Subject: Electric rail transfer cart for die and steel shops

Hello,

We lay floor tracks between workshop bays and need an electric transfer cart to go with them, about 60 a year. It carries dies, steel and machines of up to 10 t. It should be a mid-priced machine that a shop's own fitters can look after.

The track is level, 1,435 mm gauge, of 18 kg/m rail. Cranes set the loads down. The heaviest dies stand on a base only 300 mm square, and land within 150 mm of the deck's middle. Long loads lie on bearers across the deck, with their centre up to 0.5 m off the middle along the track. A hand pallet truck of 1 t in all may roll anywhere on the deck, often with oily wheels.

The deck should be at least 3.2 x 1.8 m and at most 600 mm above the rail. Over everything the cart must stay within 4.1 x 2.4 m, and 40 mm clear above the rail.

Loaded, it should travel at 20 m/min or more, for some three hours in a shift. Forklifts and people cross the track, so nothing may lie across the floor or be live there. At night the cart can stand beside a socket.

One person drives it, walking clear of the load, and must still be able to drive if the usual control fails. The cart has to stop by itself for a person on the track and at the track's ends, and within 0.5 m from full speed with 10 t aboard. We want a stop button at every corner. After a breakdown it must be possible to push it clear.

It works indoors, at 5 to 40 °C, in grinding dust. It goes onto the track with a 5 t crane, or at some customers with a large forklift.

Regards

**Design reasoning**

**What 10 t does to four wheels**

1. I allow 3.55 t for the cart. Level and centred, a wheel carries 13.55 t x 9.81 / 4 = 33.2 kN. A load 0.5 m off centre over a 2.6 m wheelbase adds 98.1 x 0.5 / (2 x 2.6) = 9.4 kN. Wheels, axles and seats are therefore sized for 42.6 kN.
2. Rolling and flange friction at 1.5 % takes 2.0 kN, and starting at 0.1 m/s² another 1.4 kN. At 150 mm wheel radius that is 300 N m running and 510 N m starting.

**Power without anything on the floor**

3. A cable reel would lay its cable across the crossing, and a conductor rail would be live there. A battery does neither. 24 lead-acid cells give 48 V and 180 Ah. Using 80 %, 6.9 kWh / 1.87 kW = 3.7 h at full motor power. Level running takes about 2.0 kN x 0.41 m/s / (0.9 x 0.84) + 0.1 = 1.2 kW, so old cells at 5 °C, with 0.8 x 0.8 of that charge, still last 3.7 h. A night's charge takes 144 Ah / 25 A = 5.8 h and its taper; the charger isn't in the model yet and has to be chosen. Lithium cells would be lighter, but mass costs little on level rails and lead is cheaper.

**Keeping the deck low**

4. The wheels run inside two box beams. A 400 mm beam above the wheels, whose flanges reach 320 mm over the rail, would put the deck above 720 mm. A 250 mm beam would fit, but would use up the whole 600 mm. In wells, the 400 mm beams give a deck 500 mm above the rail.
5. Each beam has two 10 mm S235 webs and 12 mm flanges. Half the payload and half the cart give 35 kN m at the middle, or about 25 MPa. The weakest place is the wheel notch, where 187 mm of web is left: 42.6 kN x 147 mm on the outer web alone gives 107 MPa.

**A hatch that carries the die**

6. The battery is heavy and belongs low in the middle, just where the dies land. So the 1,000 mm hatch above it is structural, with eight 25 x 80 mm ribs under an 8 mm plate. A 300 mm foot always covers three ribs. Each takes 32.7 kN, or 6.5 kN m; with its 100 mm strip of plate (41 cm³) it sees 157 MPa, and 204 MPa at a crane set-down of 1.3. In S235 that would leave 1.1 to yield where 1.5 is usual, so the ribs are of S355: 345 / 204 = 1.7. Rib ends lie in notches of the two bulkheads, so the screws carry no payload.
7. The rest of the deck is 8 mm plate on ribs, cross channels and outriggers. A 5 kN pallet-truck wheel at the plate's free edge beside the hatch, across 315 mm between ribs, bends the continuous plate by 0.17 x 5 kN x 315 mm = 268 N m, or about 168 MPa if 150 mm of plate shares it. Embossed 3 mm chequer sheets give grip.

**Wheelsets**

8. Wheels are cast 42CrMo4, hardened, 300 mm on the tread and 340 mm over the flange. Flange faces 1,424 mm apart leave 11 mm of play in the gauge.
9. Bearings sit outboard. Inboard, only 75 mm is left between wheel and inner web, and a box is 80 mm wide. The price is a bending moment: 42.6 kN x 110 mm = 4.7 kN m. The 85 mm axle of 42CrMo4 sees about 98 MPa at the wheel's keyway. Its fatigue there, under the shrunk hub, has still to be worked out.
10. That moment tilts the axle's ends by about 0.4 degrees, so the bearings are spherical roller, 22216, with a static rating of 270 kN. The right one is located and the left floats 2 mm each way. Lip seals keep out the dust.
11. No mill takes the whole frame. The bearing seats are milled loose and welded in one jig, and shims of 0.5 to 4 mm then level the wheels and square the axles.

**One driven axle**

12. With the load toward the idle end, the driven axle still carries 47.6 kN. At a grip of 0.15 that is 7.1 kN, above the 6.5 kN peak pull, so a second drive would gain nothing on dry rail.
13. A 1.5 kW motor gives 9.5 N m at 1,500 rpm. Through 57:1 at 90 % the axle gets 487 N m, and 974 N m at peak; the reducer is rated for 1,500. Speed is 1,500 / 57.25 x π x 0.3 = 24.7 m/min.
14. The reducer hangs on the axle, so it follows the axle's bow and shimming. A rubber-bushed arm 430 mm long holds its case.
15. A spring-applied 16 N m brake holds 916 N m at the axle. Its hand release lies behind a cover on four thumb screws, for pushing the cart clear. With 10 t aboard that takes 2.0 kN, too much for a few people, so an M20 eye bolt screws into either end for a forklift's rigid bar, which also holds the unbraked cart back. Moving off at 0.5 m/s² takes 2.0 + 13.55 x 0.5 = 8.8 kN; in line, the eye is rated for 1.2 t, or 11.8 kN. The motor turns with the wheels, so the forklift must keep below 25 m/min; at 5 km/h it would drive the motor at 5,000 rpm. Its thread runs through the end frame into a block welded to the middle deck rib. For travel the eye comes off and a plug goes in, as it would stand 66 mm out of the skirt and meet a person before the 60 mm contact edge does.

**People on the track**

16. Each end has a safety radar, a contact edge and a magnetic track-end switch on its own safety relay. Both relays must be closed for travel. To back off, the driver lets go of the buttons; after 2 s the cart may move away from the tripped end only.
17. The radar slows the cart to 3 m/min from 3 m and stops it at 1 m. At 5 m/min a contact edge would use up its 28 mm of give: 8 mm to trip + 12.5 in 0.15 s of delay + 7.7 of braking = 28 mm. At 3 m/min it uses 8 + 7.5 + 2.8 = 18 mm. Four corner buttons, four side edges and the stop of the handset or pendant form a separate two-channel stop loop.
18. The driver has a radio handset. If it fails, a pendant that is kept in the workshop plugs into a socket on the cart.

**Bought**

Motor, brake, reducer, bearings, seals, cells, controller, relays, radars, contact edges, locks, hinges and towing eye.

**Cables**

- Switchgear sits in a steel box on the left side, behind a six-screw lid.
- The 16 mm² power cables pass the beam in a welded duct and run on its inner side. The two signal looms run outside it, in conduit tied to welded bars.

**Making 60 a year**

- Frame plates, skirts and panels: laser-cut, folded where needed. No dies to pay for.
- Flanges, channels, tubes, angles and towing blocks: sawn. The frame is MAG welded and then tapped for the skirts and the towing eye.
- Wheels and bearing boxes: sand cast, with draft and machining stock, then milled and ground.
- Axles: ground shafting with milled and ground steps.
- Covers and sleeves: turned.
- Chequer sheets: embossed in sizes that the turret punch takes.

**Assembly**

1. Weld the beams, join them with the fork tubes, then add bulkheads, cross members, towing blocks and outriggers.
2. Weld on the deck, then the bearing seats; tap and paint.
3. Build both wheelsets, with the reducer and motor on the driven axle.
4. Lift them into the notches, shim, bolt, and only then pin the torque arm.
5. Fit control box and sensors, lower the battery in, and lay the looms.
6. Screw on skirts, panels and edges; close the hatch.

For service, the hatch lifts on four eye bolts and the battery comes out by crane. Grease nipples are reached through slots in the skirts.

**Check against the brief**

| Target | Verdict |
|---|---|
| 10 t, 300 mm foot near the middle | met by calculation, 204 MPa at set-down against a yield of 345 for the S355 ribs |
| Load 0.5 m off centre | static strength met at 42.6 kN a wheel: 107 MPa in the notch against 235, bearings rated 270 kN; fatigue of notch and axle to be worked out before release |
| 1 t pallet truck, oily wheels | strength not shown: 168 MPa leaves 1.4 to yield; work out the plate's edge, and stiffen it if it stays under 1.5; grip to be tested |
| Gauge and rail | gauge met, 1,424 mm over the flanges in 1,435; pressure on the rail's head needs a sum from its profile and steel |
| Deck size | met, 3.6 x 2.0 m against 3.2 x 1.8 |
| Deck height | met, 501 mm over the chequer, of 600 allowed |
| Overall size | met, 3.72 x 2.12 m over the contact edges, within 4.1 x 2.4 |
| 40 mm clear of the rail | met, 50 mm |
| 20 m/min | met, 24.7 |
| Three hours | met by calculation, 3.7 h |
| Nothing across the floor or live | met; only the track-end magnets lie on the floor |
| Stop in 0.5 m | 0.06 m of delay + 0.19 m at 0.45 m/s² = 0.25 m; to be tested |
| Stops for people and track ends | provided, with a magnet to be laid at each end of the track; to be tested |
| Corner buttons | met, one on each of the four corner panels |
| Second control | socket fitted; the pendant is supplied apart from the cart |
| Push clear | brake can be released by hand; with 10 t aboard a forklift moves the cart by a rigid bar on the towing eye, which is supplied apart from the cart and kept with the pendant; to be tested |
| 5 t crane | met at an estimated 3.55 t, with a spreader and bars |
| Large forklift | only with long, slim forks |
| Dust, 5 to 40 °C | bearings, motor and switchgear sealed; to be tested, once the closed box's heat at 40 °C is calculated |
| Mid-priced | not costed; needs quotes for bought parts, and shop times |
| Own fitters | greasing, battery and switchgear within reach; a wheel change, with its shrink fit, to be tried |

**Weak spots**

- The full 10 t on a 300 mm foot is for the hatch only. Elsewhere it needs bearers that reach both beams.
- The cart has no lifting eyes. The deck would cover them, so slings there would have to lean 40 degrees outward; any others would chafe on the deck's edge and could drop the cart. It is lifted only by plumb slings from a spreader, on bars through the fork tubes.
- A forklift needs forks of about 1.8 m to reach the far beam, and slim enough for windows of 160 x 62 mm. Which forks do those customers have? Larger ones need bigger tubes, and the beam webs worked out anew.
- The hatch weighs 207 kg, so reaching the battery needs a crane.
- Oily rails lengthen the stop. It must be tested on them too; beyond 0.5 m, full speed must drop to 21 m/min. Even at a grip of 0.05, 47.6 kN x 0.05 / 13.55 t = 0.176 m/s² then stops it in 0.05 m of delay + 0.35 m = 0.40 m.

design.py (build123d, millimetres) builds the pieces and their assembly, and ends with product, the parts list, where each made piece names the folder of its shop programs. Its other words: bodies: what moves as one, the first standing still; joins: how the copies of a body hold; joints: a tree, each at 0 in the pose drawn; after: joints that move first; holds_by: the pair that keeps a setting, or hand, or load; stops: copies that meet at the end of a range; couples: gears, screws, belts and cables; rolls: how it runs on the floor; order: each copy with the way it comes from, and how far; show: about six seconds of the product at work; along: threaded on before the wire is fixed; carries: the load of its use; yearly: how many are made in a year; spec: the ratings, loads, sizes and flows of such a product; drives: what moves each axis; tools: tool points with their payload; unit: two parts of one bought reducer or screw; harnesses: wires and cables with their ends, holds and runs, cut to length. Part 1 of 4:

FILE: design.py
"""Battery rail transfer cart, 10 t. x runs across the track, y along it."""
import math

from build123d import *

# ---- Main sizes
LENGTH, WIDTH = 3600, 2000
TREAD_R, FLANGE_R = 150, 170  # wheel
RAIL_TOP = FLANGE_R - TREAD_R
DECK_Z, BOTTOM_Z = RAIL_TOP + 500, RAIL_TOP + 50
AXLE_Y, AXLE_Z = 1300, FLANGE_R  # wheelbase 2600
GAUGE, SIDE_PLAY = 1435, 11  # standard gauge, 18 kg/m rail
SIDES, ENDS = (1, -1), (-1, 1)  # right, left as seen from the front; front, rear
CORNERS = [(1, -1), (1, 1), (-1, 1), (-1, -1)]  # side, end; the rear axle is driven
CLEARANCE = {3: 3.2, 5: 5.5, 6: 6.6, 8: 9, 10: 11, 12: 13.5, 16: 17.5, 20: 22}
PITCH = {3: 0.5, 5: 0.8, 6: 1, 8: 1.25, 10: 1.5, 12: 1.75, 16: 2, 20: 2.5}

# ---- Deck
TREAD_T = 3
LUG_L, LUG_W, LUG_H, LUG_PITCH = 19, 5, 1, 50
LUG_EDGE = LUG_PITCH / 4
DECK_T = 8  # load plate under the chequer
FRAME_TOP = DECK_Z - TREAD_T - DECK_T
HATCH, HATCH_GAP = 1000, 3
HATCH_SCREWS = [(s * 475, e * 475 - e * LUG_PITCH) for s, e in CORNERS]
HATCH_EYES = [(s * 400, e * 300) for s, e in CORNERS]  # plugged M8 holes for eye bolts
TREAD_HOLE = 24  # lets the 20 mm collar of a DIN 580 M8 eye bolt seat on the hatch plate
HATCH_RIB, HATCH_RIB_X = (25, 80, 970), range(-350, 351, 100)
RIB_SEAT, RIB_SEAT_R, GAS_GAP = 40, 4, 10  # each rib's end lies in a notch of the bulkhead: 30 kN at most, 120 MPa
PLUG_WELD, PLUG_WELD_PITCH, PLUG_WELDS = 20, 260, (8, 14)  # hold the chequer down from below

# ---- Skirts
SKIRT_T, SKIRT_BEND, LEDGE = 5, 6, 32
SKIRT_TOP, END_SKIRT = DECK_Z - TREAD_T - 1.5, WIDTH - 2 * SKIRT_T - 3
SKIRT_SCREW_Z, SKIRT_HOLE = 482, 10  # the welded frame is drilled and tapped from the skirts
TOP_SCREW_Y, CORNER_SCREW_Y = (-850, 0, 850), 1700
LOW_SCREWS = [(-1770, 118), (-265, 133), (265, 133), (1770, 118)]
SIDE_SCREWS = LOW_SCREWS + [(y, SKIRT_SCREW_Z) for y in (-CORNER_SCREW_Y, *TOP_SCREW_Y, CORNER_SCREW_Y)]
END_SCREWS = [(x, SKIRT_SCREW_Z) for x in (-885, -295, 295, 885)]
LIFT_Y, LIFT_W, LIFT_Z = 1230, 170, 422  # closed pockets over the wheel seats
FORK_Y, FORK_Z, FORK_WINDOW = 570, 389, (160, 62)
CHEVRON_TIPS, CHEVRON_Z = (1383, 1445, 1507), 214
CHEVRON_W, CHEVRON_H, CHEVRON_SWEEP = 34, 140, 40
SENSOR_Z, SENSOR_WINDOW = 314, (176, 108)
HORN_X, HORN_Z, WAVE_Z, WAVE_R = 490, 285, 345, (65, 98, 131)
DOOR, DOOR_Z, DOOR_R, DOOR_GAP = (400, 244), 272, 20, 2
DOOR_T, DOOR_LAP, DOOR_FRAME = 2, 10, (520, 252, 2)
FOAM_W, FOAM_T = 5, 4  # the shut door squeezes it to 3
DOOR_NOTCH, DOOR_NOTCH_AT = (40, 24), (112, -DOOR[1] / 2)  # for the pendant's lead
FRAME_BACK = -SKIRT_T - DOOR_FRAME[2]
HINGE_Y, HINGE_Z, HINGE_OFF, HINGE_OPEN = 236, 82, 6, 110  # the pins lie behind the skirt
LOCK_Y, LOCK_CUT, LOCK_PIVOT = -168, (24, 100), 36
KEEPER, KEEPER_RAMP, KEEPER_ANGLE = (35, 20, 120), 6, 30  # the lock's tongue turns behind it
PANEL, PANEL_T, PANEL_Y, PANEL_Z = (200, 176), 2, 1665, 287
PANEL_CUT = (164, 138)
PANEL_SCREWS = [(s * 91, e * 79) for s, e in CORNERS]
BUTTON_HOLE, GAUGE_D = 22.3, 52  # IEC 60947-5-1 panel hole; standard round gauge
GAUGE_AT, KEY_AT = (-48, -32), (45, -28)
STOP_AT = [(52, 40), (-52, -36), (0, 40), (0, 40)]  # by corner
LEGEND, LEGEND_UP = (30, 50, 1), 10  # label holder of a stop button
SERVICE_AT, SERVICE_COVER, SERVICE_CUT = (-355, 285), (426, 246), (390, 210)  # in the rear end, before brake and motor
SERVICE_SCREWS = [(s * 204, e * 80) for s, e in CORNERS]
BUTTONS_AT = [(-56, 46), (0, 46), (56, 46)]
DATA_PLATE, DATA_PLATE_AT = (266, 104, 1), (-840, 396)
EDGE_Z, EDGE_BASE, EDGE_OUT, EDGE_NOSE = 105, 38, 60, 10
SIDE_EDGE, END_EDGE, EDGE_GAP = 1745, 1920, 10
SIDE_EDGE_Y = (SIDE_EDGE + EDGE_GAP) / 2
EDGE_RAIL, EDGE_RAIL_T, EDGE_RAIL_MOUTH, EDGE_CAP = (30, 12), 2, 20, 4
SIDE_EDGE_SCREWS, SIDE_EDGE_LEAD = (-840, -280, 280, 840), 800
END_EDGE_SCREWS, END_EDGE_LEAD = (-930, -310, 310, 930), 250
LEAD_HOLE, EDGE_SOCKET = 12, 26

# ---- Frame
PLATE = 10
FRAME_X, FRAME_Y = WIDTH / 2 - SKIRT_T, LENGTH / 2 - SKIRT_T
RAIL_X, BEAM_Y = FRAME_X - PLATE, FRAME_Y - PLATE
BEAM_IN, BEAM_OUT, BEAM_DEPTH, BEAM_FLANGE_T = 605, 825, 400, 12  # box beam
BEAM_X, BEAM_CLEAR, BEAM_Z = (BEAM_IN + BEAM_OUT) / 2, BEAM_OUT - BEAM_IN - 2 * PLATE, FRAME_TOP - BEAM_DEPTH
WELD_LAND, WELL_FROM, WELL_TO = 10, 1110, 1440  # wheel well
DIAPHRAGM_Y = (-1090, -780, -150, 150, 780, 1090)
SEAT_STIFFENER_Y = (LIFT_Y, LIFT_Y + (LIFT_W + PLATE) / 2)  # behind the seat bracket and its outer cheek
BULKHEAD_Y, BAY = 472, 439
BATTERY_BAY = 2 * BULKHEAD_Y - PLATE
BAY_Y = [BULKHEAD_Y + PLATE / 2 + k * BAY for k in range(3)]
CROSS_BEAM = (200, 75, 9)  # channel
RIB_H, RIB_X = 80, (-315, 0, 315)
FORK_TUBE, FORK_PLAY, POCKET_X = (180, 80, 8), (4, 3), 978  # the slots take EN 10210's oversize and bow
DUCT_Y, DUCT_Z, DUCT_L = 290, 185, 240  # cable way through each beam
OUTRIGGER_Y, LAMP_Y = (-780, -BULKHEAD_Y, BULKHEAD_Y, 780), 1540
TOP_RAIL_H, LOW_RAIL_Z, LOW_RAIL_H = 80, 82, 60
SEAT_BRACKET_T = 20
TOW_BLOCK, TOW_AT, TOW_SEAT = (40, 40, 30), (25, 460), 44  # beside the middle rib; the 40 mm collar of a DIN 580 M20 eye bolt seats on the end frame
ANGLE, LEDGE_X, CRADLE_X = (75, 10), 535, 440  # hatch ledges and battery cradle
TIE_BAR_D = 10
LOOM_X, LOOM_Z, LOOM_Y, LOOM_HOLE, LOOM_OFF = 915, 325, 1640, 50, 14  # on the left
SIDE_TIES, END_TIES = range(547, 1563, 145), range(-840, 841, 140)
POWER_X, POWER_Y, POWER_Z, BAY_BAR_Z = 520, 1245, 290, 235  # way of the power cables, on the left and across
POWER_BAR_Z = FRAME_TOP - CROSS_BEAM[0] - TIE_BAR_D / 2
SHELF, SHELF_Z = (120, 40, 5, 260), 160

# ---- Wheelsets
WHEEL_W, FLANGE_T, FLANK_ANGLE, ROOT_R, TIP_R = 102, 22, 10, 5, 5
WHEEL_X = (GAUGE - SIDE_PLAY) / 2 - FLANGE_T
HUB_R, RIM_R, WEB_FROM, WEB_T, DISH_DRAFT = 66, 120, 18, 32, 8
CLAMP_HOLE = 8  # the castings are screwed to the mill's table through these
AXLE_D, HUB_D, BEARING_BORE = 85, 82, 80  # h7 shafting whose steps are milled and ground, as the lathe is too short
SEAT_D, WHEEL_BORE, REDUCER_BORE = BEARING_BORE + 0.02, HUB_D - 0.09, AXLE_D + 0.04  # m5; T6, shrunk on; F7
LEAD_IN, HUB_CHAMFERS = 3, (2, 0.5)  # the hub's inner chamfer seats on the axle's shoulder
KEY, KEY_DEPTH, KEY_OVER = (90, 22, 14), 9, 5.4  # DIN 6885 A
KEY_TOP = HUB_D / 2 + KEY_OVER
COLLAR_D, COLLAR_W, COLLAR_SCREWS = 125, 22, (45, 180)  # DIN 705 A, each side of the reducer
SLEEVE_D, SLEEVE_BORE = 90, 80.1
BEARING_X, BEARING_D, BEARING_W, RACE_R = 848, 140, 33, 64  # 22216 spherical roller bearing
AXLE_END = BEARING_X + BEARING_W / 2 - 1
SLEEVE_L = BEARING_X - BEARING_W / 2 - WHEEL_X - WHEEL_W
CAP_D, CAP_T, CAP_SCREW_R = 96, 10, 22
BOX_W, BODY_W, BOX_R, BOX_TOP, BOX_BACK, BOX_HEEL = 80, 76, 98, 115, 120, 60
EAR_END, EAR_T, EAR_SCREW, EAR_PITCH, BACK_SCREWS = 156, 28, 130, 40, (-28, 62)
CAST_STOCK, CAST_DRAFT, SPOT_FACE = 4, 1.5, 38
COVER_D, COVER_T, COVER_BORE, COVER_SCREW_R, SPIGOT_PLAY = 186, 12, 126, 82, 0.06
GREASE_AT = (41, 0)  # a grease gun reaches the nipple through the first chevron slot
RING_T = 2  # locates the right-hand bearing; the left one floats by as much
END_PLAY = 0.3
SPIGOT_L = (BOX_W - BEARING_W - END_PLAY) / 2 - RING_T
SEAL_D, SEAL_W, SEAL_LIP = 110, 12, 3  # DIN 3760
SEAT_W, SEAT_T, SEAT_L = 90, 25, 310
SEAT_TOE = BEARING_X + SEAT_W / 2 - 8
SEAT_SHIM, SEAT_HOLE = 2, 24  # shims of 0.5 to 4 are picked until all wheels bear and the axles are square
SEAT_WASHER = (21, 34, 3)  # ISO 7092 M20
TAP_RELIEF = (40, 16)  # scallop in the web over the top pad's inner thread: the seam stops short, and the tap runs out
NOTCH_Y, NOTCH_Z = AXLE_Y - BOX_BACK - SEAT_SHIM - SEAT_T, AXLE_Z + BOX_TOP + SEAT_SHIM + SEAT_T

# ---- Drive
STAGES = [(3, 54, 23), (1.5, 77, 16), (1.25, 76, 15)]  # module, wheel, pinion, from the axle to the motor: 57 to 1
SHAFT_Y = [sum(m * (a + b) / 2 for m, a, b in STAGES[:k]) for k in range(4)]
MESH_AT, MESH_W = (-30, 12, 42), (48, 30, 22)
CASE_W, CASE_R, CASE_NOSE, CASE_WALL, CASE_ROOM, HOLLOW_D, HOLLOW_L = 150, 98, 58, 12, 114, 110, 180
JOURNAL_D = (HOLLOW_D, 40, 20, 45)
HOLLOW_SHOULDER = 10  # at each wall of the case; the slow shaft's wheel runs between them
MOTOR_X, MOTOR_Y, MOTOR_D, MOTOR_L = 140, AXLE_Y + SHAFT_Y[3], 146, 330
B5_D, B5_SPIGOT, B5_CIRCLE, B5_T, MOTOR_SHAFT = 200, 130, 165, 12, 24  # IEC 60072 flange FF165
MOTOR_KEY, BRAKE_KEY = (40, 8, 7), (14, 6, 6)
MOTOR_BOX, MOTOR_BOX_AT, MOTOR_GLANDS, MOTOR_GLAND_L = (84, 50, 80), (0, 90, 270), 32, 22
BRAKE_D, BRAKE_L, BRAKE_CIRCLE, BRAKE_BORE, BRAKE_DISC, BRAKE_PLATE = 128, 48.4, 112, 20, 9, 7
RELEASE_ANGLE = 30  # the hand release points up toward the service cover
ARM_T, ARM_FOOT = 15, 140
ARM_EYE = (430, 0)  # level with the axle, so the case only nods as the loaded axle bows
ARM_SCREWS = [(ARM_FOOT + s * 35, e * 40) for s, e in CORNERS]
ARM_X = -(CASE_W + ARM_T) / 2
BUSH_D, BUSH_L, BUSH_FIT, PIN_D, SHIM_T = 45, 40, 0.08, 16, 3
CLEVIS = BUSH_L + 2 * SHIM_T
LUG_SLOT = (26.5, PIN_D + 0.5)  # lets the bolt follow the shimmed axle along the track

# ---- Battery
CELL, CELL_H, POST_H, CELLS = (140, 212), 305, 15, (6, 4)
LINK_PITCH, ROW_PITCH, LINK_W, LINK_T = CELL[0] / 2, CELL[1] + 4, 22, 3
TRAY, TRAY_T, TRAY_END_Y, DIVIDER_H = (850, 300, 924), 3, CELLS[1] / 2 * ROW_PITCH, 150
FUSE_STUD, FUSE_H, POST_D = 34, 14, 24
TRAY_EYE_X, GUIDE_Y, GUIDE_H, GUIDE_FLARE = 300, 400, 100, 35  # four ramps lead the tray into its cradle
TRAY_KEY, TRAY_KEY_AT, TRAY_NOTCH = (20, 20, 60), (165, 370), (110, 24)  # it goes in one way round only
TRAY_Z = BOTTOM_Z + ANGLE[1]
TRAY_SCREWS = [(s * 390, e * 445) for s, e in CORNERS]
POST_Z = TRAY_Z + TRAY_T + CELL_H + POST_H
ROW_Y = [(j - (CELLS[1] - 1) / 2) * ROW_PITCH for j in range(CELLS[1])]
POSTS = [((-1) ** j * (i + 0.5 - CELLS[0]) * LINK_PITCH, y) for j, y in enumerate(ROW_Y) for i in range(2 * CELLS[0])]  # minus to plus

# ---- Control box, on the left. Places are as seen from outside: toward the front, and up from the floor
CABINET, CABINET_T, CABINET_X, CABINET_Z = (800, 272, 148), 2, 845, 286
LID, LID_UP, LID_CUT = (860, 300), 7, (812, 284)  # the lid carries the left door, and bares the whole box
LID_SCREWS = [(s * 419, z) for s in SIDES for z in (-125, 0, 125)]
BOX_SEAL_CROWN, BOX_SEAL_LIP = 11, 2.5  # soft sponge, as the lid is screwed at its ends only; the lid squeezes it to 7
GUARD, GUARD_AT = (404, 236, 32), -30  # behind the door; only isolator and sockets reach through it
MOUNT, MOUNT_T = (770, 252), 6
MOUNT_X = CABINET_X + CABINET_T + MOUNT_T
MOUNT_SCREWS = [(370, 175), (370, 397), (-370, 397), (-370, 250)]
POWER_GLAND_AT, POWER_CABLE_D, LOOM_D = (-230, -270, -310, -350), 7.3, (8.4, 9)
AERIAL_AT, AERIAL_STUD = (340, 385), 14
GLAND_HOLE, BOSS_D = 20.4, 25
GLAND_WASHER, GLAND_LIFT = (20, 25, 1.5), 1.2  # rubber, squeezed by a fifth
FOOT_T, FOOT_EAR, TERMINAL_H = 3, 7, 55
UNITS = {  # place on the mounting plate, case, and the way of its two feet
    "Isolator": ((-125, 197), (106, 66, 47), 0),
    "Main fuse": ((-20, 215), (36, 100, 47), 0),
    "Contactor": ((-90, 275), (46, 84, 47), 0),
    "Precharge resistor": ((-172, 255), (50, 16, 16), 0),
    "Motor controller": ((-243, 350), (200, 120, 47), 0),
    "Converter": ((-50, 378), (110, 56, 36), 0),
    "Control fuse": ((-10, 305), (50, 22, 40), 0),
    "Receiver": ((322, 345), (60, 80, 30), 1),
    "Safety relay": ((205, 225), (45, 90, 60), 1),
    "Front safety relay": ((272, 225), (45, 90, 60), 1),
    "Rear safety relay": ((327, 225), (45, 90, 60), 1),
    "Safety timer": ((163, 225), (22.5, 90, 60), 1),
    "Charging socket": ((50, 225), (50, 60, 118), 1),
    "Pendant socket": ((DOOR_NOTCH_AT[0], 240), (40, 50, 105), 0),
}
# The pendant's socket hangs under a hood between guard and door, and points down at the door's notch. It has 81 mm to the door
# frame, of which the GX20 plug takes 35 and the bend of its 8 mm lead 32
PENDANT_HOOD, PENDANT_OUT, PENDANT_D, PENDANT_L = (34, 75, 146), 132, 20, 10  # hood: height, from and to so far out
HANDLE_UP, HANDLE_D = 15, 52  # of the isolator
TERMINALS = {  # tapped M8; copper links join isolator, fuse, contactor and B+
    "Isolator": [(-160, 185), (-90, 185)],
    "Main fuse": [(-20, 185), (-20, 245)],
    "Contactor": [(-90, 245), (-90, 305)],
    "Motor controller": [(-160, 305), (-225, 305), (-275, 305), (-325, 305)],  # B+, B-, M1, M2
}
HEADERS = {  # signal sockets on top of the units: x, y, turn, pins at 3.81
    "Contactor": [(0, 0, 0, 6)], "Motor controller": [(74, 30, 0, 12)], "Converter": [(42, 0, 0, 2), (-42, 0, 0, 3)],
    "Receiver": [(0, 28, 0, 10)], "Safety relay": [(0, 30, 0, 10)], "Safety timer": [(0, 24, 90, 7)],
    "Front safety relay": [(0, 10, 90, 15)], "Rear safety relay": [(0, 10, 90, 15)],
}
HEADER_H, SMA_AT, SOCKET_L = 7, (-16, -31), 12
LOOM_MOUNTS, LEAD_MOUNTS, MOUNT_H = [(u, 95) for u in (-40, -150, -260)], [(u, 62) for u in (55, -90)], 6  # on the roof, so far out
STUDS = [p for points in TERMINALS.values() for p in points]
BOARD, BOARD_AT, STANDOFF_H, WASHER_T = (240, 110, 1.6), (160, 345), 10, 0.5
BOARD_HOLES = [(x, y) for x in (-114, 0, 114) for y in (-49, 49)]
PLUGS = {  # on the relay board: place, turn, and the nets from pin 1 on; a dash is an empty pin that keeps its neighbours apart
    "J1": ((-98, 47), 0, "VIN GND"),
    "J2": ((111, 5), 90, "+24V GND FAST_F FRONT_A FRONT_B ALARM GND S11 S21 STOP1_A STOP1_B +24V GND CHARGE"),
    "J3": ((-111, -5), -90, "+24V GND FAST_R REAR_A REAR_B ALARM GND STOP1_A STOP1_B STOP2_A STOP2_B GND BRAKE RESET READY KEY"),
    "J4": ((27, -47), 180, "UNPLUGGED GND S11 S21 S12 S22 S34 SAFE READY +24V"),
    "J5": ((70, 47), 0, "+24V GND RADIO FWD REV RSPEED STOP2_A STOP2_B RSTOP_A RSTOP_B"),
    "J6": ((-33, -47), 180, "+24V PENDANT GND FWD REV POT PSPEED STOP2_A STOP2_B PSTOP_A PSTOP_B"),
    "J7": ((-33, 47), 0, "ENABLE GND GO_F GO_R - FAST_F FAST_R POT SPEED RUN CHARGE +24V"),
    "J8": ((-95, -47), 180, "DRIVE GND NEUTRAL AT_REST PERMIT ENABLE"),
    "J9": ((-74, -47), 180, "+24V UNPLUGGED"),
    "J10": ((78, -47), 180, "FWD - GO_F - +24V FRONT_A FRONT_B FREE_F SAFE FREE_R SAFE GND BOTH - ONE_END"),
    "J11": ((72, -27), 180, "REV - GO_R - +24V REAR_A REAR_B FREE_R SAFE FREE_F BOTH GND DRIVE - ONE_END"),
    "J12": ((3, -27), 180, "ONE_END GND AT_REST - AWAY - DRIVE"),
}
SENSOR, SENSOR_SCREWS, SENSOR_BACK = (160, 94), 204, 52
HORN_D, HORN_SCREWS, HORN_BACK, HORN_WINDOW = 160, 204, 40, 176
SWITCH_X, SWITCH, SWITCH_SCREWS, SWITCH_OFF = -250, (40, 60, 36), 56, 100  # it faces the track, clear of the frame's steel
BRACKET, BRACKET_T, BRACKET_BEND, BRACKET_HOLE, SWITCH_PLUG = (76, 45, 130), 4, 5, 30, 20
SWITCH_Z = BOTTOM_Z + SWITCH[2]
LAMP_X, LAMP_D, LAMP_SCREWS = 945, 64, 84

ON = (Align.CENTER, Align.CENTER, Align.MIN)
UNDER = (Align.CENTER, Align.CENTER, Align.MAX)


# ---- Features that many pieces share

def window(x0, y0, x1, y1, radius=0, mode=Mode.SUBTRACT):
    with Locations(((x0 + x1) / 2, (y0 + y1) / 2)):
        if radius:
            RectangleRounded(abs(x1 - x0), abs(y1 - y0), radius, mode=mode)
        else:
            Rectangle(abs(x1 - x0), abs(y1 - y0), mode=mode)


def blank(x0, y0, x1, y1):
    window(x0, y0, x1, y1, mode=Mode.ADD)


def holes(d, points):
    with Locations(*points):
        Circle(d / 2, mode=Mode.SUBTRACT)


def circle_of(radius, count, start=0):
    return [(radius * math.cos(a := math.radians(start + 360 * k / count)), radius * math.sin(a)) for k in range(count)]


def rod(d, z0, z1, at=((0, 0),), mode=Mode.ADD):
    with Locations(*[(x, y, z0) for x, y in at]):
        Cylinder(d / 2, z1 - z0, align=ON, mode=mode)


def blind_thread(d, depth):
    """Tapped to depth and drilled three pitches further."""
    Cylinder(d / 2, depth, align=UNDER, mode=Mode.SUBTRACT)
    Cylinder((d - PITCH[d]) / 2, depth + 3 * PITCH[d], align=UNDER, mode=Mode.SUBTRACT)


def flat_bar(w, h, length):
    with BuildPart() as bar:
        Box(w, h, length)
    return bar.part


def round_bar(d, length, bore=0):
    with BuildPart() as bar:
        Cylinder(d / 2, length)
        if bore:
            Hole(bore / 2)
    return bar.part


def channel(w, h, wall, length):
    with BuildPart() as bar:
        with BuildSketch():
            blank(-w / 2, 0, w / 2, h)
            window(wall - w / 2, wall, w / 2 - wall, h)
        extrude(amount=length / 2, both=True)
    return bar.part


def box_tube(w, h, wall, length):
    with BuildPart() as tube:
        with BuildSketch():
            RectangleRounded(w, h, 1.5 * wall)
            RectangleRounded(w - 2 * wall, h - 2 * wall, wall / 2, mode=Mode.SUBTRACT)
        extrude(amount=length / 2, both=True)
    return tube.part


def bent_u(w, h, t):
    """Section of a sheet with both edges folded up on a radius of one thickness."""
    with BuildSketch() as section:
        with Locations((0, h)):
            RectangleRounded(w, 2 * h, 2 * t)
            RectangleRounded(w - 2 * t, 2 * (h - t), t, mode=Mode.SUBTRACT)
        window(-w, h, w, 3 * h)
    return section.sketch


def turned(*profile):
    with BuildPart() as piece:
        with BuildSketch(Plane.XZ):
            Polygon(*profile, align=None)
        revolve(axis=Axis.Z)
    return piece.part


# ---- Deck

def lug_field(w, h):
    """Two interleaved grids of lugs, square to each other: x, y, angle."""
    return [(i * LUG_PITCH + first - w / 2, j * LUG_PITCH + first - h / 2, angle)
            for first, angle in ((LUG_EDGE, 45), (LUG_PITCH - LUG_EDGE, -45))
            for j in range(int(h // LUG_PITCH)) for i in range(int(w // LUG_PITCH))]


# The chequer lies in butted sheets that the turret takes
END_TREAD, SIDE_TREAD = (WIDTH / 2, (LENGTH - HATCH) / 2), ((WIDTH - HATCH) / 2, HATCH)
HATCH_TREAD = (HATCH - 2 * HATCH_GAP,) * 2
HATCH_LUGS = [(x + LUG_EDGE, y + LUG_EDGE, angle) for x, y, angle in lug_field(HATCH, HATCH)
              if max(x, y) + LUG_EDGE < HATCH / 2 and (x + LUG_EDGE, y + LUG_EDGE) not in HATCH_SCREWS + HATCH_EYES]


def chequer_sheet(size, lugs, screws=()):
    """Both faces of the sheet follow the lugs."""
    with BuildPart() as lug:
        with BuildSketch():
            Rectangle(LUG_L + 2 * LUG_H, LUG_W + 2 * LUG_H)
        extrude(amount=LUG_H, taper=45)
    with BuildPart() as sheet:
        with BuildSketch():
            Rectangle(*size)
            if screws:
                holes(TREAD_HOLE, screws)
        extrude(amount=TREAD_T)
    foot, *crown = lug.faces().sort_by(Axis.Z)
    under, *rim, _ = sheet.faces().sort_by(Axis.Z)
    pattern = [Location((x, y, 0), angle) for x, y, angle in lugs]
    land = Face(under.outer_wire(), [*under.inner_wires(), *[foot.outer_wire().moved(p) for p in pattern]])
    skin = Compound([land, *[face.moved(p) for p in pattern for face in crown]])
    return Solid(Shell([*skin.faces(), *skin.moved(Pos(0, 0, TREAD_T)).faces(), *rim]))


def make_end_tread():
    return chequer_sheet(END_TREAD, lug_field(*END_TREAD))


def make_side_tread():
    return chequer_sheet(SIDE_TREAD, lug_field(*SIDE_TREAD))


def make_hatch_tread():
    return chequer_sheet(HATCH_TREAD, HATCH_LUGS, HATCH_SCREWS + HATCH_EYES)


def make_deck_plate():
    with BuildPart() as deck:
        with BuildSketch():
            Rectangle(2 * FRAME_X, 2 * FRAME_Y)
            with GridLocations(PLUG_WELD_PITCH, PLUG_WELD_PITCH, *PLUG_WELDS):
                Circle(PLUG_WELD / 2, mode=Mode.SUBTRACT)
            RectangleRounded(HATCH, HATCH, 8, mode=Mode.SUBTRACT)
        extrude(amount=DECK_T)
    return deck.part


def make_hatch_plate():
    with BuildPart() as hatch:
        with BuildSketch():
            RectangleRounded(*HATCH_TREAD, 6)
            with GridLocations(4 * HATCH_RIB_X.step, PLUG_WELD_PITCH, 2, 3):
                Circle(PLUG_WELD / 2, mode=Mode.SUBTRACT)
        extrude(amount=DECK_T)
        with Locations(*[(x, y, DECK_T) for x, y in HATCH_SCREWS]):
            CounterSinkHole(CLEARANCE[8] / 2, 9, counter_sink_angle=90)  # ISO 10642 M8
        rod(8, 0, DECK_T, HATCH_EYES, Mode.SUBTRACT)
    return hatch.part


def make_hatch_rib():
    return flat_bar(*HATCH_RIB)


# ---- Frame. Upright plates are drawn with y as the height above the floor.

def make_beam_web():
    with BuildPart() as web:
        with BuildSketch():
            blank(-BEAM_Y, NOTCH_Z, BEAM_Y, FRAME_TOP)
            blank(-NOTCH_Y, BEAM_Z, NOTCH_Y, NOTCH_Z)
            holes(20, [(e * NOTCH_Y, NOTCH_Z) for e in ENDS])  # relief in the wheel notch
            with Locations(*[(e * (AXLE_Y + EAR_SCREW), NOTCH_Z) for e in ENDS]):
                SlotOverall(*TAP_RELIEF, mode=Mode.SUBTRACT)
            with Locations((-FORK_Y, FORK_Z), (FORK_Y, FORK_Z), (DUCT_Y, DUCT_Z)):
                with Locations((0, FORK_PLAY[1] / 2)):  # the tubes lie on the floor of their slots
                    RectangleRounded(FORK_TUBE[0] + FORK_PLAY[0], FORK_TUBE[1] + FORK_PLAY[1], 12, mode=Mode.SUBTRACT)
        extrude(amount=PLATE / 2, both=True)
    return web.part


def make_top_flange():
    return flat_bar(BEAM_CLEAR, BEAM_FLANGE_T, 2 * BEAM_Y)


def make_bottom_flange():
    return flat_bar(BEAM_CLEAR, BEAM_FLANGE_T, 2 * WELL_FROM)


def make_end_flange():
    return flat_bar(BEAM_CLEAR, BEAM_FLANGE_T, BEAM_Y - WELL_TO)


def make_beam_stiffener():
    with BuildPart() as plate:
        with BuildSketch() as outline:
            blank(-BEAM_CLEAR / 2, BEAM_Z + WELD_LAND + BEAM_FLANGE_T, BEAM_CLEAR / 2, FRAME_TOP - BEAM_FLANGE_T)
            chamfer(outline.vertices(), 15)  # clears the long welds and vents the beam
        extrude(amount=PLATE / 2, both=True)
    return plate.part


def make_seat_stiffener():
    """Ties the webs together over the wheel, and stands on the top pad."""
    inner, outer, toe = BEAM_IN + PLATE, BEAM_OUT - PLATE, BEARING_X - SEAT_W / 2
    arch, top = AXLE_Z + FLANGE_R + 15, FRAME_TOP - BEAM_FLANGE_T
    with BuildPart() as plate:
        with BuildSketch() as outline:
            Polygon((inner, arch), (toe - 28, arch), (toe, arch - 28), (toe, NOTCH_Z), (outer, NOTCH_Z), (outer, top), (inner, top), align=None)
            chamfer(outline.vertices().group_by(Axis.Y)[-1], 15)
        extrude(amount=PLATE / 2, both=True)
    return plate.part


def make_top_pad():
    """x runs from the notch's corner toward the cart's end; the bearing box seats on z = 0."""
    # The pads are milled loose and welded last, all eight in one jig, as no mill takes the frame
    with BuildPart() as seat:
        Box(SEAT_L, SEAT_W, SEAT_T, align=(Align.MIN, Align.CENTER, Align.MIN))
        with Locations(*[(AXLE_Y + EAR_SCREW - NOTCH_Y, s * EAR_PITCH / 2) for s in SIDES]):
            Hole(10)
    return seat.part


def make_back_pad():
    with BuildPart() as seat:
        with BuildSketch():
            blank(-SEAT_W / 2, BEAM_Z - AXLE_Z, SEAT_W / 2, BOX_TOP + SEAT_SHIM)
            holes(SEAT_HOLE, [(0, v) for v in BACK_SCREWS])
        extrude(amount=SEAT_T)
    return seat.part


def seat_shim(start, end, screws):
    with BuildPart() as shim:
        with BuildSketch():
            window(start, -BODY_W / 2, end, BODY_W / 2, 3, Mode.ADD)
            holes(CLEARANCE[20], screws)
        extrude(amount=SEAT_SHIM)
    return shim.part


def make_top_shim():
    return seat_shim(-BOX_R, EAR_END, [(EAR_SCREW, s * EAR_PITCH / 2) for s in SIDES])


def make_back_shim():
    return seat_shim(-BOX_HEEL, BOX_R, [(v, 0) for v in BACK_SCREWS])


def make_fork_tube():
    return box_tube(*FORK_TUBE, 2 * POCKET_X)


def make_cable_duct():
    return box_tube(*FORK_TUBE, DUCT_L)


def make_bulkhead():
    """Its notches seat the hatch's ribs; between them it stays clear of the hatch plate."""
    with BuildPart() as plate:
        with BuildSketch():
            blank(-BEAM_IN, BOTTOM_Z, BEAM_IN, FRAME_TOP)
            holes(70, [(s * POWER_X, POWER_Z) for s in SIDES])
            window(-POWER_X - 8, BAY_BAR_Z - TIE_BAR_D / 2, 8 - POWER_X, BAY_BAR_Z + 7)  # carries the tie bar
            with Locations(*[(s * BEAM_IN, FORK_Z) for s in SIDES]):
                SlotOverall(FORK_TUBE[1] + 40, 30, rotation=90, mode=Mode.SUBTRACT)  # clears the fork tube's weld
            for x in HATCH_RIB_X:
                window(x - RIB_SEAT / 2, FRAME_TOP - HATCH_RIB[1], x + RIB_SEAT / 2, DECK_Z, RIB_SEAT_R)
            window(HATCH_RIB_X[0], FRAME_TOP - GAS_GAP, HATCH_RIB_X[-1], DECK_Z)  # lets the charging gas out
        extrude(amount=PLATE / 2, both=True)
    return plate.part


def make_cross_beam():
    return channel(*CROSS_BEAM, 2 * BEAM_IN)


def make_deck_rib():
    with BuildPart() as rib:
        with BuildSketch():
            blank(0, -RIB_H, BAY - CROSS_BEAM[2], 0)
            window(BAY - CROSS_BEAM[1] - 6, -CROSS_BEAM[2] - 1, BAY + 10, 10, 5)  # coped under the channel's flange
        extrude(amount=PLATE / 2, both=True)
    return rib.part


END_FITTINGS = [(0, SENSOR_Z, SENSOR_SCREWS), (HORN_X, HORN_Z, HORN_SCREWS), (SWITCH_X, SWITCH_Z + BRACKET_HOLE, SWITCH_SCREWS)]
END_FRAME_M5 = [(x, EDGE_Z) for x in END_EDGE_SCREWS] + [(x + s * apart / 2, z) for x, z, apart in END_FITTINGS for s in SIDES]


def make_end_frame():
    with BuildPart() as frame:
        with BuildSketch():
            blank(-FRAME_X, LOW_RAIL_Z, FRAME_X, FRAME_TOP)
            for x0, x1 in ((-570, -140), (140, 350)):
                window(x0, 160, x1, 410, 30)  # service openings
            for s in SIDES:
                window(s * 640, 160, s * 820, 280, 30)
                window(s * 850, 160, s * 950, 400, 30)
            with Locations((0, SENSOR_Z)):
                RectangleRounded(*SENSOR_WINDOW, 6, mode=Mode.SUBTRACT)
            with Locations((HORN_X, HORN_Z)):
                RectangleRounded(HORN_WINDOW, HORN_WINDOW, 30, mode=Mode.SUBTRACT)
            holes(8, END_SCREWS)
            holes(20, [TOW_AT])
            holes(5, END_FRAME_M5)
            holes(LEAD_HOLE, [(END_EDGE_LEAD, EDGE_Z)])
        extrude(amount=PLATE / 2, both=True)
    return frame.part


def make_outrigger():
    with BuildPart() as plate:
        with BuildSketch():
            Polygon((BEAM_OUT, BEAM_Z + WELD_LAND), (RAIL_X - 50, LOW_RAIL_Z), (RAIL_X, LOW_RAIL_Z), (RAIL_X, FRAME_TOP), (BEAM_OUT, FRAME_TOP), align=None)
            holes(LOOM_HOLE, [(LOOM_X, LOOM_Z - LOOM_OFF + (LOOM_HOLE - TIE_BAR_D) / 2)])
        extrude(amount=PLATE / 2, both=True)
    return plate.part


def make_corner_outrigger():
    with BuildPart() as plate:
        add(make_outrigger())
        with Locations((LAMP_X, CHEVRON_Z)):
            Hole(12)
            with GridLocations(0, LAMP_SCREWS, 1, 2):
                Hole(2.5)
    return plate.part


def make_towing_block():
    """Welded to the end frame and its middle rib, and tapped together with the frame for the towing eye."""
    with BuildPart() as block:
        Box(*TOW_BLOCK, align=UNDER)
        Hole(10)
    return block.part


def make_seat_bracket():
    """It has no lifting eye, as the deck's edge would chafe a sling here; slings take bars through the fork tubes."""
    with BuildPart() as bracket:
        with BuildSketch():
            blank(BEAM_OUT, LIFT_Z, POCKET_X, FRAME_TOP)
        extrude(amount=SEAT_BRACKET_T / 2, both=True)
    return bracket.part


def make_pocket_floor():
    with BuildPart() as floor:
        Box(POCKET_X - BEAM_OUT, LIFT_W, PLATE)
    return floor.part


def make_pocket_cheek():
    with BuildPart() as cheek:
        with BuildSketch():
            Polygon((BEAM_OUT, NOTCH_Z), (SEAT_TOE, NOTCH_Z), (SEAT_TOE, NOTCH_Z + 35), (POCKET_X, LIFT_Z - 20), (POCKET_X, FRAME_TOP), (BEAM_OUT, FRAME_TOP), align=None)
        extrude(amount=PLATE / 2, both=True)
    return cheek.part


def make_seat_gusset():
    """Leads the wheel's load from the top pad into the seat bracket."""
    top = LIFT_Z - PLATE
    with BuildPart() as gusset:
        with BuildSketch():
            Polygon((BEAM_OUT, NOTCH_Z), (SEAT_TOE, NOTCH_Z), (SEAT_TOE, NOTCH_Z + 35), (POCKET_X - 48, top), (BEAM_OUT, top), align=None)
        extrude(amount=PLATE / 2, both=True)
    return gusset.part


def make_top_rail():
    with BuildPart() as rail:
        with BuildSketch():
            blank(LIFT_W / 2 - LIFT_Y, FRAME_TOP - TOP_RAIL_H, LIFT_Y - LIFT_W / 2, FRAME_TOP)
            holes(8, [(y, SKIRT_SCREW_Z) for y in TOP_SCREW_Y])
        extrude(amount=PLATE / 2, both=True)
    return rail.part


def make_corner_rail():
    with BuildPart() as rail:
        with BuildSketch():
            blank(LIFT_Y + LIFT_W / 2, FRAME_TOP - TOP_RAIL_H, BEAM_Y, FRAME_TOP)
            holes(8, [(CORNER_SCREW_Y, SKIRT_SCREW_Z)])
        extrude(amount=PLATE / 2, both=True)
    return rail.part


SIDE_EDGE_HOLES = [(e * (SIDE_EDGE_Y + y), EDGE_Z) for e in ENDS for y in SIDE_EDGE_SCREWS]
SIDE_LEAD_HOLES = [(e * (SIDE_EDGE_Y + SIDE_EDGE_LEAD), EDGE_Z) for e in ENDS]


def make_bottom_rail():
    with BuildPart() as rail:
        with BuildSketch():
            blank(-BEAM_Y, LOW_RAIL_Z, BEAM_Y, LOW_RAIL_Z + LOW_RAIL_H)
            holes(8, LOW_SCREWS)
            holes(5, SIDE_EDGE_HOLES)
            holes(LEAD_HOLE, SIDE_LEAD_HOLES)
        extrude(amount=PLATE / 2, both=True)
    return rail.part


def bay_angle(out, along):
    """Angle between the bulkheads, with two M8 holes in its level leg."""
    leg, wall = ANGLE
    with BuildPart() as angle:
        with BuildSketch():
            blank(0, 0, leg, wall)
            blank(0, 0, wall, leg)
        extrude(amount=BATTERY_BAY / 2, both=True)
        with Locations(Plane.XZ):
            with Locations((out, along), (out, -along)):
                Hole(4)
    return angle.part


def make_hatch_ledge():
    return bay_angle(LEDGE_X - HATCH_SCREWS[1][0], HATCH_SCREWS[1][1])


def make_cradle_angle():
    return bay_angle(CRADLE_X - TRAY_SCREWS[1][0], TRAY_SCREWS[1][1])


def make_tray_guide():
    """Sits on the cradle angle's upright leg."""
    top, inside = BOTTOM_Z + ANGLE[0], CRADLE_X - ANGLE[1]
    with BuildPart() as guide:
        with BuildSketch():
            Polygon((CRADLE_X, TRAY_Z), (CRADLE_X + 20, TRAY_Z), (inside + GUIDE_FLARE + 15, top + GUIDE_H), (inside + GUIDE_FLARE, top + GUIDE_H),
                    (inside, top), (CRADLE_X, top), align=None)
        extrude(amount=PLATE / 2, both=True)
    return guide.part


def make_tray_key():
    return flat_bar(*TRAY_KEY)


CROSS_BAR_L = 2 * POWER_X - TIE_BAR_D
SIDE_BAR_L, END_BAR_L, POWER_BAR_L = SIDE_TIES[-1] - BULKHEAD_Y + 30, 2 * END_TIES[-1] + 20, BATTERY_BAY + 40


def make_side_tie_bar():
    return round_bar(TIE_BAR_D, SIDE_BAR_L)


def make_end_tie_bar():
    return flat_bar(TIE_BAR_D, TIE_BAR_D, END_BAR_L)


def make_inner_tie_bar():
    return flat_bar(TIE_BAR_D, TIE_BAR_D, POWER_BAR_L)


def make_cross_tie_bar():
    return flat_bar(TIE_BAR_D, TIE_BAR_D, CROSS_BAR_L)


def make_torque_lug():
    reach = BEAM_Y - AXLE_Y - ARM_EYE[0]
    with BuildPart() as lug:
        with BuildSketch():
            Polygon((0, -30), (reach, -55), (reach, 55), (0, 30), align=None)
            Circle(30)
            SlotOverall(*LUG_SLOT, mode=Mode.SUBTRACT)
        extrude(amount=PLATE / 2, both=True)
    return lug.part


def make_box_boss():
    return round_bar(BOSS_D, CABINET_X - BEAM_OUT, 8)


def make_handset_shelf():
    return channel(*SHELF)


def make_shelf_end():
    width, height, wall, _ = SHELF
    return flat_bar(wall, height, width)


def make_switch_bracket():
    """Its short leg lies on the end frame at z = 0, and the track switch hangs under its long one."""
    (width, height, reach), t = BRACKET, BRACKET_T
    with BuildPart() as bracket:
        with BuildSketch(Plane.YZ) as section:
            blank(0, 0, height, t)
            blank(0, 0, t, reach)
            fillet(section.vertices().sort_by_distance((t, t))[0], BRACKET_BEND)
            fillet(section.vertices().sort_by_distance((0, 0))[0], BRACKET_BEND + t)
        extrude(amount=width / 2, both=True)
        rod(CLEARANCE[5], 0, t, [(s * SWITCH_SCREWS / 2, BRACKET_HOLE) for s in SIDES], Mode.SUBTRACT)
        with Locations(Plane((0, 0, SWITCH_OFF), (1, 0, 0), (0, -1, 0))):
            Hole(SWITCH_PLUG / 2)
            with GridLocations(SWITCH_SCREWS, 0, 2, 1):
                Hole(2.5)
    return bracket.part


# ---- Skirts, doors and panels. Their outer face is z = 0.

def skirt_sheet(length):
    """Upright sheet whose foot is folded outward as a ledge."""
    with BuildPart() as sheet:
        with BuildSketch(Plane.YZ) as section:
            blank(BOTTOM_Z, -SKIRT_T, SKIRT_TOP, 0)
            blank(BOTTOM_Z, -SKIRT_T, BOTTOM_Z + SKIRT_T, LEDGE)
            fillet(section.vertices().sort_by_distance((BOTTOM_Z + SKIRT_T, 0))[0], SKIRT_BEND)
            fillet(section.vertices().sort_by_distance((BOTTOM_Z, -SKIRT_T))[0], SKIRT_BEND + SKIRT_T)
        extrude(amount=length / 2, both=True)
    return sheet.part


def side_skirt_openings(left=False):
    with BuildSketch() as cuts:
        for e in ENDS:
            with Locations((e * FORK_Y, FORK_Z)):
                RectangleRounded(*FORK_WINDOW, 5)
            with Locations((e * PANEL_Y, PANEL_Z)):
                RectangleRounded(*PANEL_CUT, 8)
                with Locations(*PANEL_SCREWS):
                    Circle(2.5)
            with Locations(*[Location((e * tip, CHEVRON_Z), 90 + 90 * e) for tip in CHEVRON_TIPS]):
                w, h, sweep = CHEVRON_W, CHEVRON_H / 2, CHEVRON_SWEEP
                Polygon((0, 0), (sweep, -h), (sweep + w, -h), (w, 0), (sweep + w, h), (sweep, h), align=None)
        if left:
            with Locations((0, CABINET_Z)):
                RectangleRounded(*LID_CUT, 8)
                with Locations(*LID_SCREWS):
                    Circle(2.5)
        else:
            with Locations((0, DOOR_Z)):
                RectangleRounded(*DOOR, DOOR_R)
        with Locations(*SIDE_SCREWS):
            Circle(SKIRT_HOLE / 2)
        with Locations(*SIDE_EDGE_HOLES):
            Circle(3.5)
        with Locations(*SIDE_LEAD_HOLES):
            Circle(LEAD_HOLE / 2)
    return cuts.sketch


def end_skirt_openings(rear=False):
    with BuildSketch() as cuts:
        if rear:
            with Locations(SERVICE_AT):
                RectangleRounded(*SERVICE_CUT, 20)
                with Locations(*SERVICE_SCREWS):
                    Circle(2.5)
        with Locations((0, SENSOR_Z)):
            RectangleRounded(*SENSOR_WINDOW, 5)
        for radius in WAVE_R:  # sound slots before the horn
            SlotArc(Edge.make_circle(radius, Plane((HORN_X, WAVE_Z)), 236, 304), 13)
        with Locations((HORN_X, WAVE_Z - 8)):
            SlotOverall(104, 9)
            with Locations((-28, 15), (28, 15)):
                SlotOverall(34, 9, rotation=90)
        with Locations(TOW_AT):
            Circle(TOW_SEAT / 2)
        with Locations(*END_SCREWS):
            Circle(SKIRT_HOLE / 2)
        with Locations(*[(x, EDGE_Z) for x in END_EDGE_SCREWS]):
            Circle(3.5)
        with Locations((END_EDGE_LEAD, EDGE_Z)):
            Circle(LEAD_HOLE / 2)
    return cuts.sketch


def pierced_skirt(length, openings):
    with BuildPart() as skirt:
        add(skirt_sheet(length))
        extrude(openings, SKIRT_T, both=True, mode=Mode.SUBTRACT)
    return skirt.part


def make_side_skirt():
    return pierced_skirt(LENGTH, side_skirt_openings())


def make_left_skirt():
    return pierced_skirt(LENGTH, side_skirt_openings(left=True))


def make_end_skirt():
    return pierced_skirt(END_SKIRT, end_skirt_openings())


def make_rear_skirt():
    return pierced_skirt(END_SKIRT, end_skirt_openings(rear=True))


def make_service_cover():
    with BuildPart() as cover:
        with BuildSketch():
            RectangleRounded(*SERVICE_COVER, DOOR_R)
            holes(CLEARANCE[5], SERVICE_SCREWS)
        extrude(amount=-PANEL_T)
    return cover.part


def door_outline(less, mode=Mode.ADD):
    RectangleRounded(DOOR[0] - 2 * less, DOOR[1] - 2 * less, DOOR_R - less, mode=mode)


def make_door():
    with BuildPart() as door:
        with BuildSketch():
            door_outline(DOOR_GAP)
            with Locations((LOCK_Y, 0)):
                Rectangle(*LOCK_CUT, mode=Mode.SUBTRACT)
            with Locations(DOOR_NOTCH_AT):
                SlotOverall(*DOOR_NOTCH, rotation=90, mode=Mode.SUBTRACT)
        extrude(amount=-DOOR_T)
    return door.part


def make_door_frame():
    """The door's rebate, welded behind the skirt or the box's lid."""
    with BuildPart() as frame:
        with BuildSketch():
            RectangleRounded(*DOOR_FRAME[:2], 5)
            door_outline(DOOR_LAP, Mode.SUBTRACT)
        extrude(amount=DOOR_FRAME[2])
    return frame.part


def make_door_keeper():
    w, h, length = KEEPER
    drop = KEEPER_RAMP * math.tan(math.radians(KEEPER_ANGLE))
    with BuildPart() as keeper:
        with BuildSketch():
            Polygon((-w / 2, -h / 2), (w / 2 - KEEPER_RAMP, -h / 2), (w / 2, drop - h / 2), (w / 2, h / 2), (-w / 2, h / 2), align=None)
        extrude(amount=length / 2, both=True)
    return keeper.part


def corner_panel(buttons, gauges=()):
    with BuildPart() as panel:
        with BuildSketch():
            RectangleRounded(*PANEL, 6)
            holes(CLEARANCE[5], PANEL_SCREWS)
            holes(BUTTON_HOLE, buttons)
            if gauges:
                holes(GAUGE_D + 0.5, gauges)
        extrude(amount=-PANEL_T)
    return panel.part


def make_gauge_panel():
    return corner_panel([STOP_AT[0]], [GAUGE_AT])


def make_control_panel():
    return corner_panel([STOP_AT[1], KEY_AT, *BUTTONS_AT])


def make_corner_panel():
    return corner_panel([STOP_AT[2]])


def make_data_plate():
    with BuildPart() as plate:
        with BuildSketch():
            RectangleRounded(*DATA_PLATE[:2], 3)
        extrude(amount=DATA_PLATE[2])
    return plate.part


def edge_rail_section():
    (w, h), t, m = (EDGE_RAIL[0] / 2, EDGE_RAIL[1]), EDGE_RAIL_T, EDGE_RAIL_MOUTH / 2
    half = [(w, 0), (w, h), (m, h), (m, h - t), (w - t, h - t), (w - t, t)]
    return half + [(-y, z) for y, z in reversed(half)]


def edge_rail(length, screws, lead):
    with BuildPart() as rail:
        with BuildSketch(Plane.YZ):
            Polygon(*edge_rail_section(), align=None)
        extrude(amount=length / 2 - EDGE_CAP, both=True)
        with Locations(*[(x, 0) for x in screws]):
            Hole(3)
        with Locations((lead, 0)):
            Hole(LEAD_HOLE / 2)
    return rail.part


def make_side_edge_rail():
    return edge_rail(SIDE_EDGE, SIDE_EDGE_SCREWS, SIDE_EDGE_LEAD)


def make_end_edge_rail():
    return edge_rail(END_EDGE, END_EDGE_SCREWS, END_EDGE_LEAD)


def make_safety_edge(length, lead):
    """Hollow rubber profile with capped ends; its barbed foot snaps into the rail, and its lips cover it."""
    base, rail, neck, nose = EDGE_BASE / 2, EDGE_RAIL[1], EDGE_RAIL_MOUTH / 2, EDGE_OUT - EDGE_NOSE
    lip = rail - EDGE_RAIL_T
    with BuildPart() as edge:
        with BuildSketch(Plane.YZ):
            Polygon((-base, 0), (base, 0), (base, rail + 6), (EDGE_NOSE, nose), (-EDGE_NOSE, nose), (-base, rail + 6), align=None)
            with Locations((0, nose)):
                Circle(EDGE_NOSE)
        extrude(amount=length / 2, both=True)
        with BuildSketch(Plane.YZ):
            blank(-EDGE_RAIL[0] / 2 - 0.5, 0, EDGE_RAIL[0] / 2 + 0.5, rail)
            Polygon((-neck, rail), (-neck, lip), (-neck - 2.5, lip), (2 - neck, 6), (neck - 2, 6), (neck + 2.5, lip), (neck, lip), (neck, rail), align=None, mode=Mode.SUBTRACT)
            Polygon((4 - base, rail + 6), (base - 4, rail + 6), (EDGE_NOSE - 4, nose), (4 - EDGE_NOSE, nose), align=None)
        extrude(amount=length / 2 - EDGE_CAP + 1, both=True, mode=Mode.SUBTRACT)
        rod(3, 0, rail + 7, mode=Mode.SUBTRACT)  # breather
        rod(8, -EDGE_SOCKET, rail, [(lead, 0)])  # M8 socket, through skirt and frame
    return edge.part


# ---- Wheelsets

WHEEL_CLAMPS, BOX_CLAMPS = circle_of((HUB_R + RIM_R) / 2, 6, 30), [(-88, 92), (84, 94), (-104, -52), (-50, 104)]


def wheel_dish(face, way):
    """The cast hollow between hub and rim, sunk into one face."""
    lean = math.tan(math.radians(DISH_DRAFT))
    out, deep = CAST_STOCK + 1, WEB_FROM if way > 0 else WHEEL_W - WEB_FROM - WEB_T
    with BuildPart() as dish:
        with BuildSketch(Plane.XZ) as section:
            Polygon((HUB_R - out * lean, face - way * out), (RIM_R + out * lean, face - way * out),
                    (RIM_R - deep * lean, face + way * deep), (HUB_R + deep * lean, face + way * deep), align=None)
            fillet(section.vertices().group_by(Axis.Y)[-1 if way > 0 else 0], 12)
        revolve(axis=Axis.Z)
    return dish.part


def make_wheel():
    tip = FLANGE_T - (FLANGE_R - TREAD_R) * math.tan(math.radians(FLANK_ANGLE))
    with BuildPart() as wheel:
        with BuildSketch(Plane.XZ) as section:
            Polygon((WHEEL_BORE / 2, 0), (FLANGE_R, 0), (FLANGE_R, tip), (TREAD_R, FLANGE_T), (TREAD_R, WHEEL_W), (WHEEL_BORE / 2, WHEEL_W), align=None)
            corner = lambda r, z: section.vertices().sort_by_distance((r, z))[0]
            fillet(corner(TREAD_R, FLANGE_T), ROOT_R)
            fillet(corner(FLANGE_R, tip), TIP_R)
            chamfer([corner(FLANGE_R, 0), corner(TREAD_R, WHEEL_W)], 2)
            for face, size in zip((0, WHEEL_W), HUB_CHAMFERS):
                chamfer(corner(WHEEL_BORE / 2, face), size)
        revolve(axis=Axis.Z)
        add([wheel_dish(0, 1), wheel_dish(WHEEL_W, -1)], mode=Mode.SUBTRACT)
        rod(CLAMP_HOLE, 0, WHEEL_W, WHEEL_CLAMPS, Mode.SUBTRACT)
        Box(KEY_TOP, KEY[1], WHEEL_W, align=(Align.MIN, Align.CENTER, Align.MIN), mode=Mode.SUBTRACT)
    return wheel.part

WHEEL_KEYS = [(s * (WHEEL_X + WHEEL_W / 2), HUB_D / 2 - KEY_DEPTH) for s in SIDES]  # place and floor of the keyway
REDUCER_KEY = (0, AXLE_D / 2 - KEY_DEPTH)
HUB_END = WHEEL_X + WHEEL_W - 1
AXLE_STEPS = [*[(WHEEL_X + HUB_CHAMFERS[0] + (WHEEL_BORE - d) / 2, d / 2) for d in (AXLE_D, HUB_D)],  # shoulder, wheel seat and journal
              (HUB_END - LEAD_IN, HUB_D / 2), (HUB_END, SEAT_D / 2), (AXLE_END - LEAD_IN, SEAT_D / 2), (AXLE_END, SEAT_D / 2 - 0.5)]
CAP_SCREWS, COVER_SCREWS = circle_of(CAP_SCREW_R, 3), circle_of(COVER_SCREW_R, 4, 45)


def axle_bar(keys):
    """Shafting that comes quenched, tempered and ground; along x, with its keyways on top."""
    half = [*AXLE_STEPS, (AXLE_END, 0)]
    with BuildPart() as axle:
        with BuildSketch():
            Polygon(*reversed(half), *[(-x, r) for x, r in half], align=None)
        revolve(axis=Axis.X)
        with BuildSketch(*[Plane((x, 0, floor)) for x, floor in keys]):
            SlotOverall(*KEY[:2])
        extrude(amount=KEY[2], mode=Mode.SUBTRACT)
        with Locations(*[Plane((s * AXLE_END, 0, 0), (0, 0, 1), (s, 0, 0)) for s in SIDES]):
            with Locations(*CAP_SCREWS):
                blind_thread(10, 18)
    return axle.part


def make_driven_axle():
    return axle_bar([*WHEEL_KEYS, REDUCER_KEY])


def make_idle_axle():
    return axle_bar(WHEEL_KEYS)


def make_seal_sleeve():
    with BuildPart() as sleeve:
        rod(SLEEVE_D, 0, SLEEVE_L)
        Hole(SLEEVE_BORE / 2)
        chamfer(sleeve.edges().filter_by(GeomType.CIRCLE), 0.8)
    return sleeve.part


def make_axle_cap():
    with BuildPart() as cap:
        with BuildSketch():
            Circle(CAP_D / 2)
            holes(CLEARANCE[10], CAP_SCREWS)
        extrude(amount=CAP_T)
    return cap.part


def bearing_box_casting(half_width):
    """The corner box as cast, with stock on its two seats and under its ear; parted at z = 0."""
    top, back, ear = BOX_TOP + CAST_STOCK, BOX_BACK + CAST_STOCK, BOX_TOP - EAR_T - 3
    with BuildPart() as casting:
        with BuildSketch() as outline:
            Polygon((-back, -BOX_HEEL), (-50, -BOX_R), (BOX_R, -BOX_R), (BOX_R, ear), (EAR_END, ear), (EAR_END, top), (24 - back, top), (-back, top - 24), align=None)
            corner = lambda x, y: outline.vertices().sort_by_distance((x, y))[0]
            fillet(corner(BOX_R, -BOX_R), BOX_R)
            fillet(corner(-50, -BOX_R), 60)
            fillet(corner(BOX_R, ear), 12)
        extrude(amount=BODY_W / 2, both=True, taper=CAST_DRAFT)
        with BuildSketch(Plane.XY.offset(BODY_W / 2), Plane.YX.offset(BODY_W / 2)):
            Circle((COVER_D + BOX_W - BODY_W) / 2)  # bosses for the covers
        extrude(amount=half_width - BODY_W / 2, taper=45)
    return casting.part


def make_bearing_box():
    with BuildPart() as box:
        add(bearing_box_casting(BOX_W / 2))
        split(bisect_by=Plane.XZ.offset(-BOX_TOP))
        split(bisect_by=Plane.YZ.offset(-BOX_BACK))
        with Locations(*[Plane((0, 0, s * BOX_W / 2), (1, 0, 0), (0, 0, s)) for s in SIDES]):
            CounterSinkHole(BEARING_D / 2, BEARING_D / 2 + 1, counter_sink_angle=90)
            with Locations(*COVER_SCREWS):
                blind_thread(10, 18)
        with Locations(*[Plane((EAR_SCREW, BOX_TOP - EAR_T, s * EAR_PITCH / 2), z_dir=(0, -1, 0)) for s in SIDES]):
            Hole(SEAT_HOLE / 2)
            Cylinder(SPOT_FACE / 2, 5, align=ON, mode=Mode.SUBTRACT)
        with Locations(*[Plane((-BOX_BACK, v, 0), z_dir=(-1, 0, 0)) for v in BACK_SCREWS]):
            blind_thread(20, 30)
        with Locations(*BOX_CLAMPS):
            Hole(CLAMP_HOLE / 2)
    return box.part


def cover_blank():
    """Flange above z = 0, spigot below."""
    with BuildPart() as cover:
        rod(COVER_D, 0, COVER_T)
        rod(BEARING_D - SPIGOT_PLAY, -SPIGOT_L, 0)
        rims = cover.edges().filter_by(GeomType.CIRCLE).group_by(Axis.Z)
        chamfer(rims[0] + rims[-1], 1)
        with Locations(*COVER_SCREWS):
            Hole(CLEARANCE[10] / 2)
    return cover.part


SEAL_FLOOR, SEAL_MOUTH, COVER_FLOOR = COVER_T - SEAL_LIP, COVER_T - SEAL_LIP - SEAL_W - 1.5, 2


def make_inner_cover():
    with BuildPart() as cover:
        add(cover_blank())
        Hole(SLEEVE_D / 2 + 3)
        rod(SEAL_D, -SPIGOT_L, SEAL_FLOOR, mode=Mode.SUBTRACT)
        rod(COVER_BORE, -SPIGOT_L, SEAL_MOUTH, mode=Mode.SUBTRACT)
        mouth = cover.edges().filter_by(GeomType.CIRCLE).filter_by_position(Axis.Z, SEAL_MOUTH - 0.1, SEAL_MOUTH + 0.1)
        chamfer(mouth.sort_by(SortBy.RADIUS)[0], 1)
    return cover.part


def make_outer_cover():
    with BuildPart() as cover:
        add(cover_blank())
        rod(COVER_BORE, -SPIGOT_L, COVER_FLOOR, mode=Mode.SUBTRACT)
        with Locations(GREASE_AT):
            Hole(5)  # M10 x 1 for a DIN 71412 nipple
    return cover.part


def make_locating_ring():
    return round_bar(BEARING_D - 0.5, RING_T, COVER_BORE)


def make_torque_arm():
    x, y = ARM_EYE
    with BuildPart() as arm:
        with BuildSketch() as outline:
            Polygon((ARM_FOOT - 55, -60), (ARM_FOOT + 55, -60), (x, -40), (x, 40), (ARM_FOOT + 55, 60), (ARM_FOOT - 55, 60), align=None)
            fillet(outline.vertices().group_by(Axis.X)[0], 18)
            with Locations(ARM_EYE):
                Circle(40)
            holes(CLEARANCE[12], ARM_SCREWS)
        extrude(amount=ARM_T / 2, both=True)
        with Locations((x, y, ARM_T / 2)):
            CounterSinkHole(BUSH_D / 2, BUSH_D / 2 + 1, counter_sink_angle=90)
    return arm.part


# ---- Battery tray and control box

def tray_openings():
    with BuildSketch() as cuts:
        with Locations(*TRAY_SCREWS):
            Circle(5)
        with Locations((TRAY_KEY_AT[0], TRAY[2] / 2)):
            RectangleRounded(TRAY_NOTCH[0], 2 * TRAY_NOTCH[1], 5)
    return cuts.sketch


def make_battery_tray():
    with BuildPart() as tray:
        extrude(Plane.XZ * bent_u(*TRAY[:2], TRAY_T), TRAY[2] / 2, both=True)
        extrude(tray_openings(), TRAY_T, mode=Mode.SUBTRACT)
    return tray.part
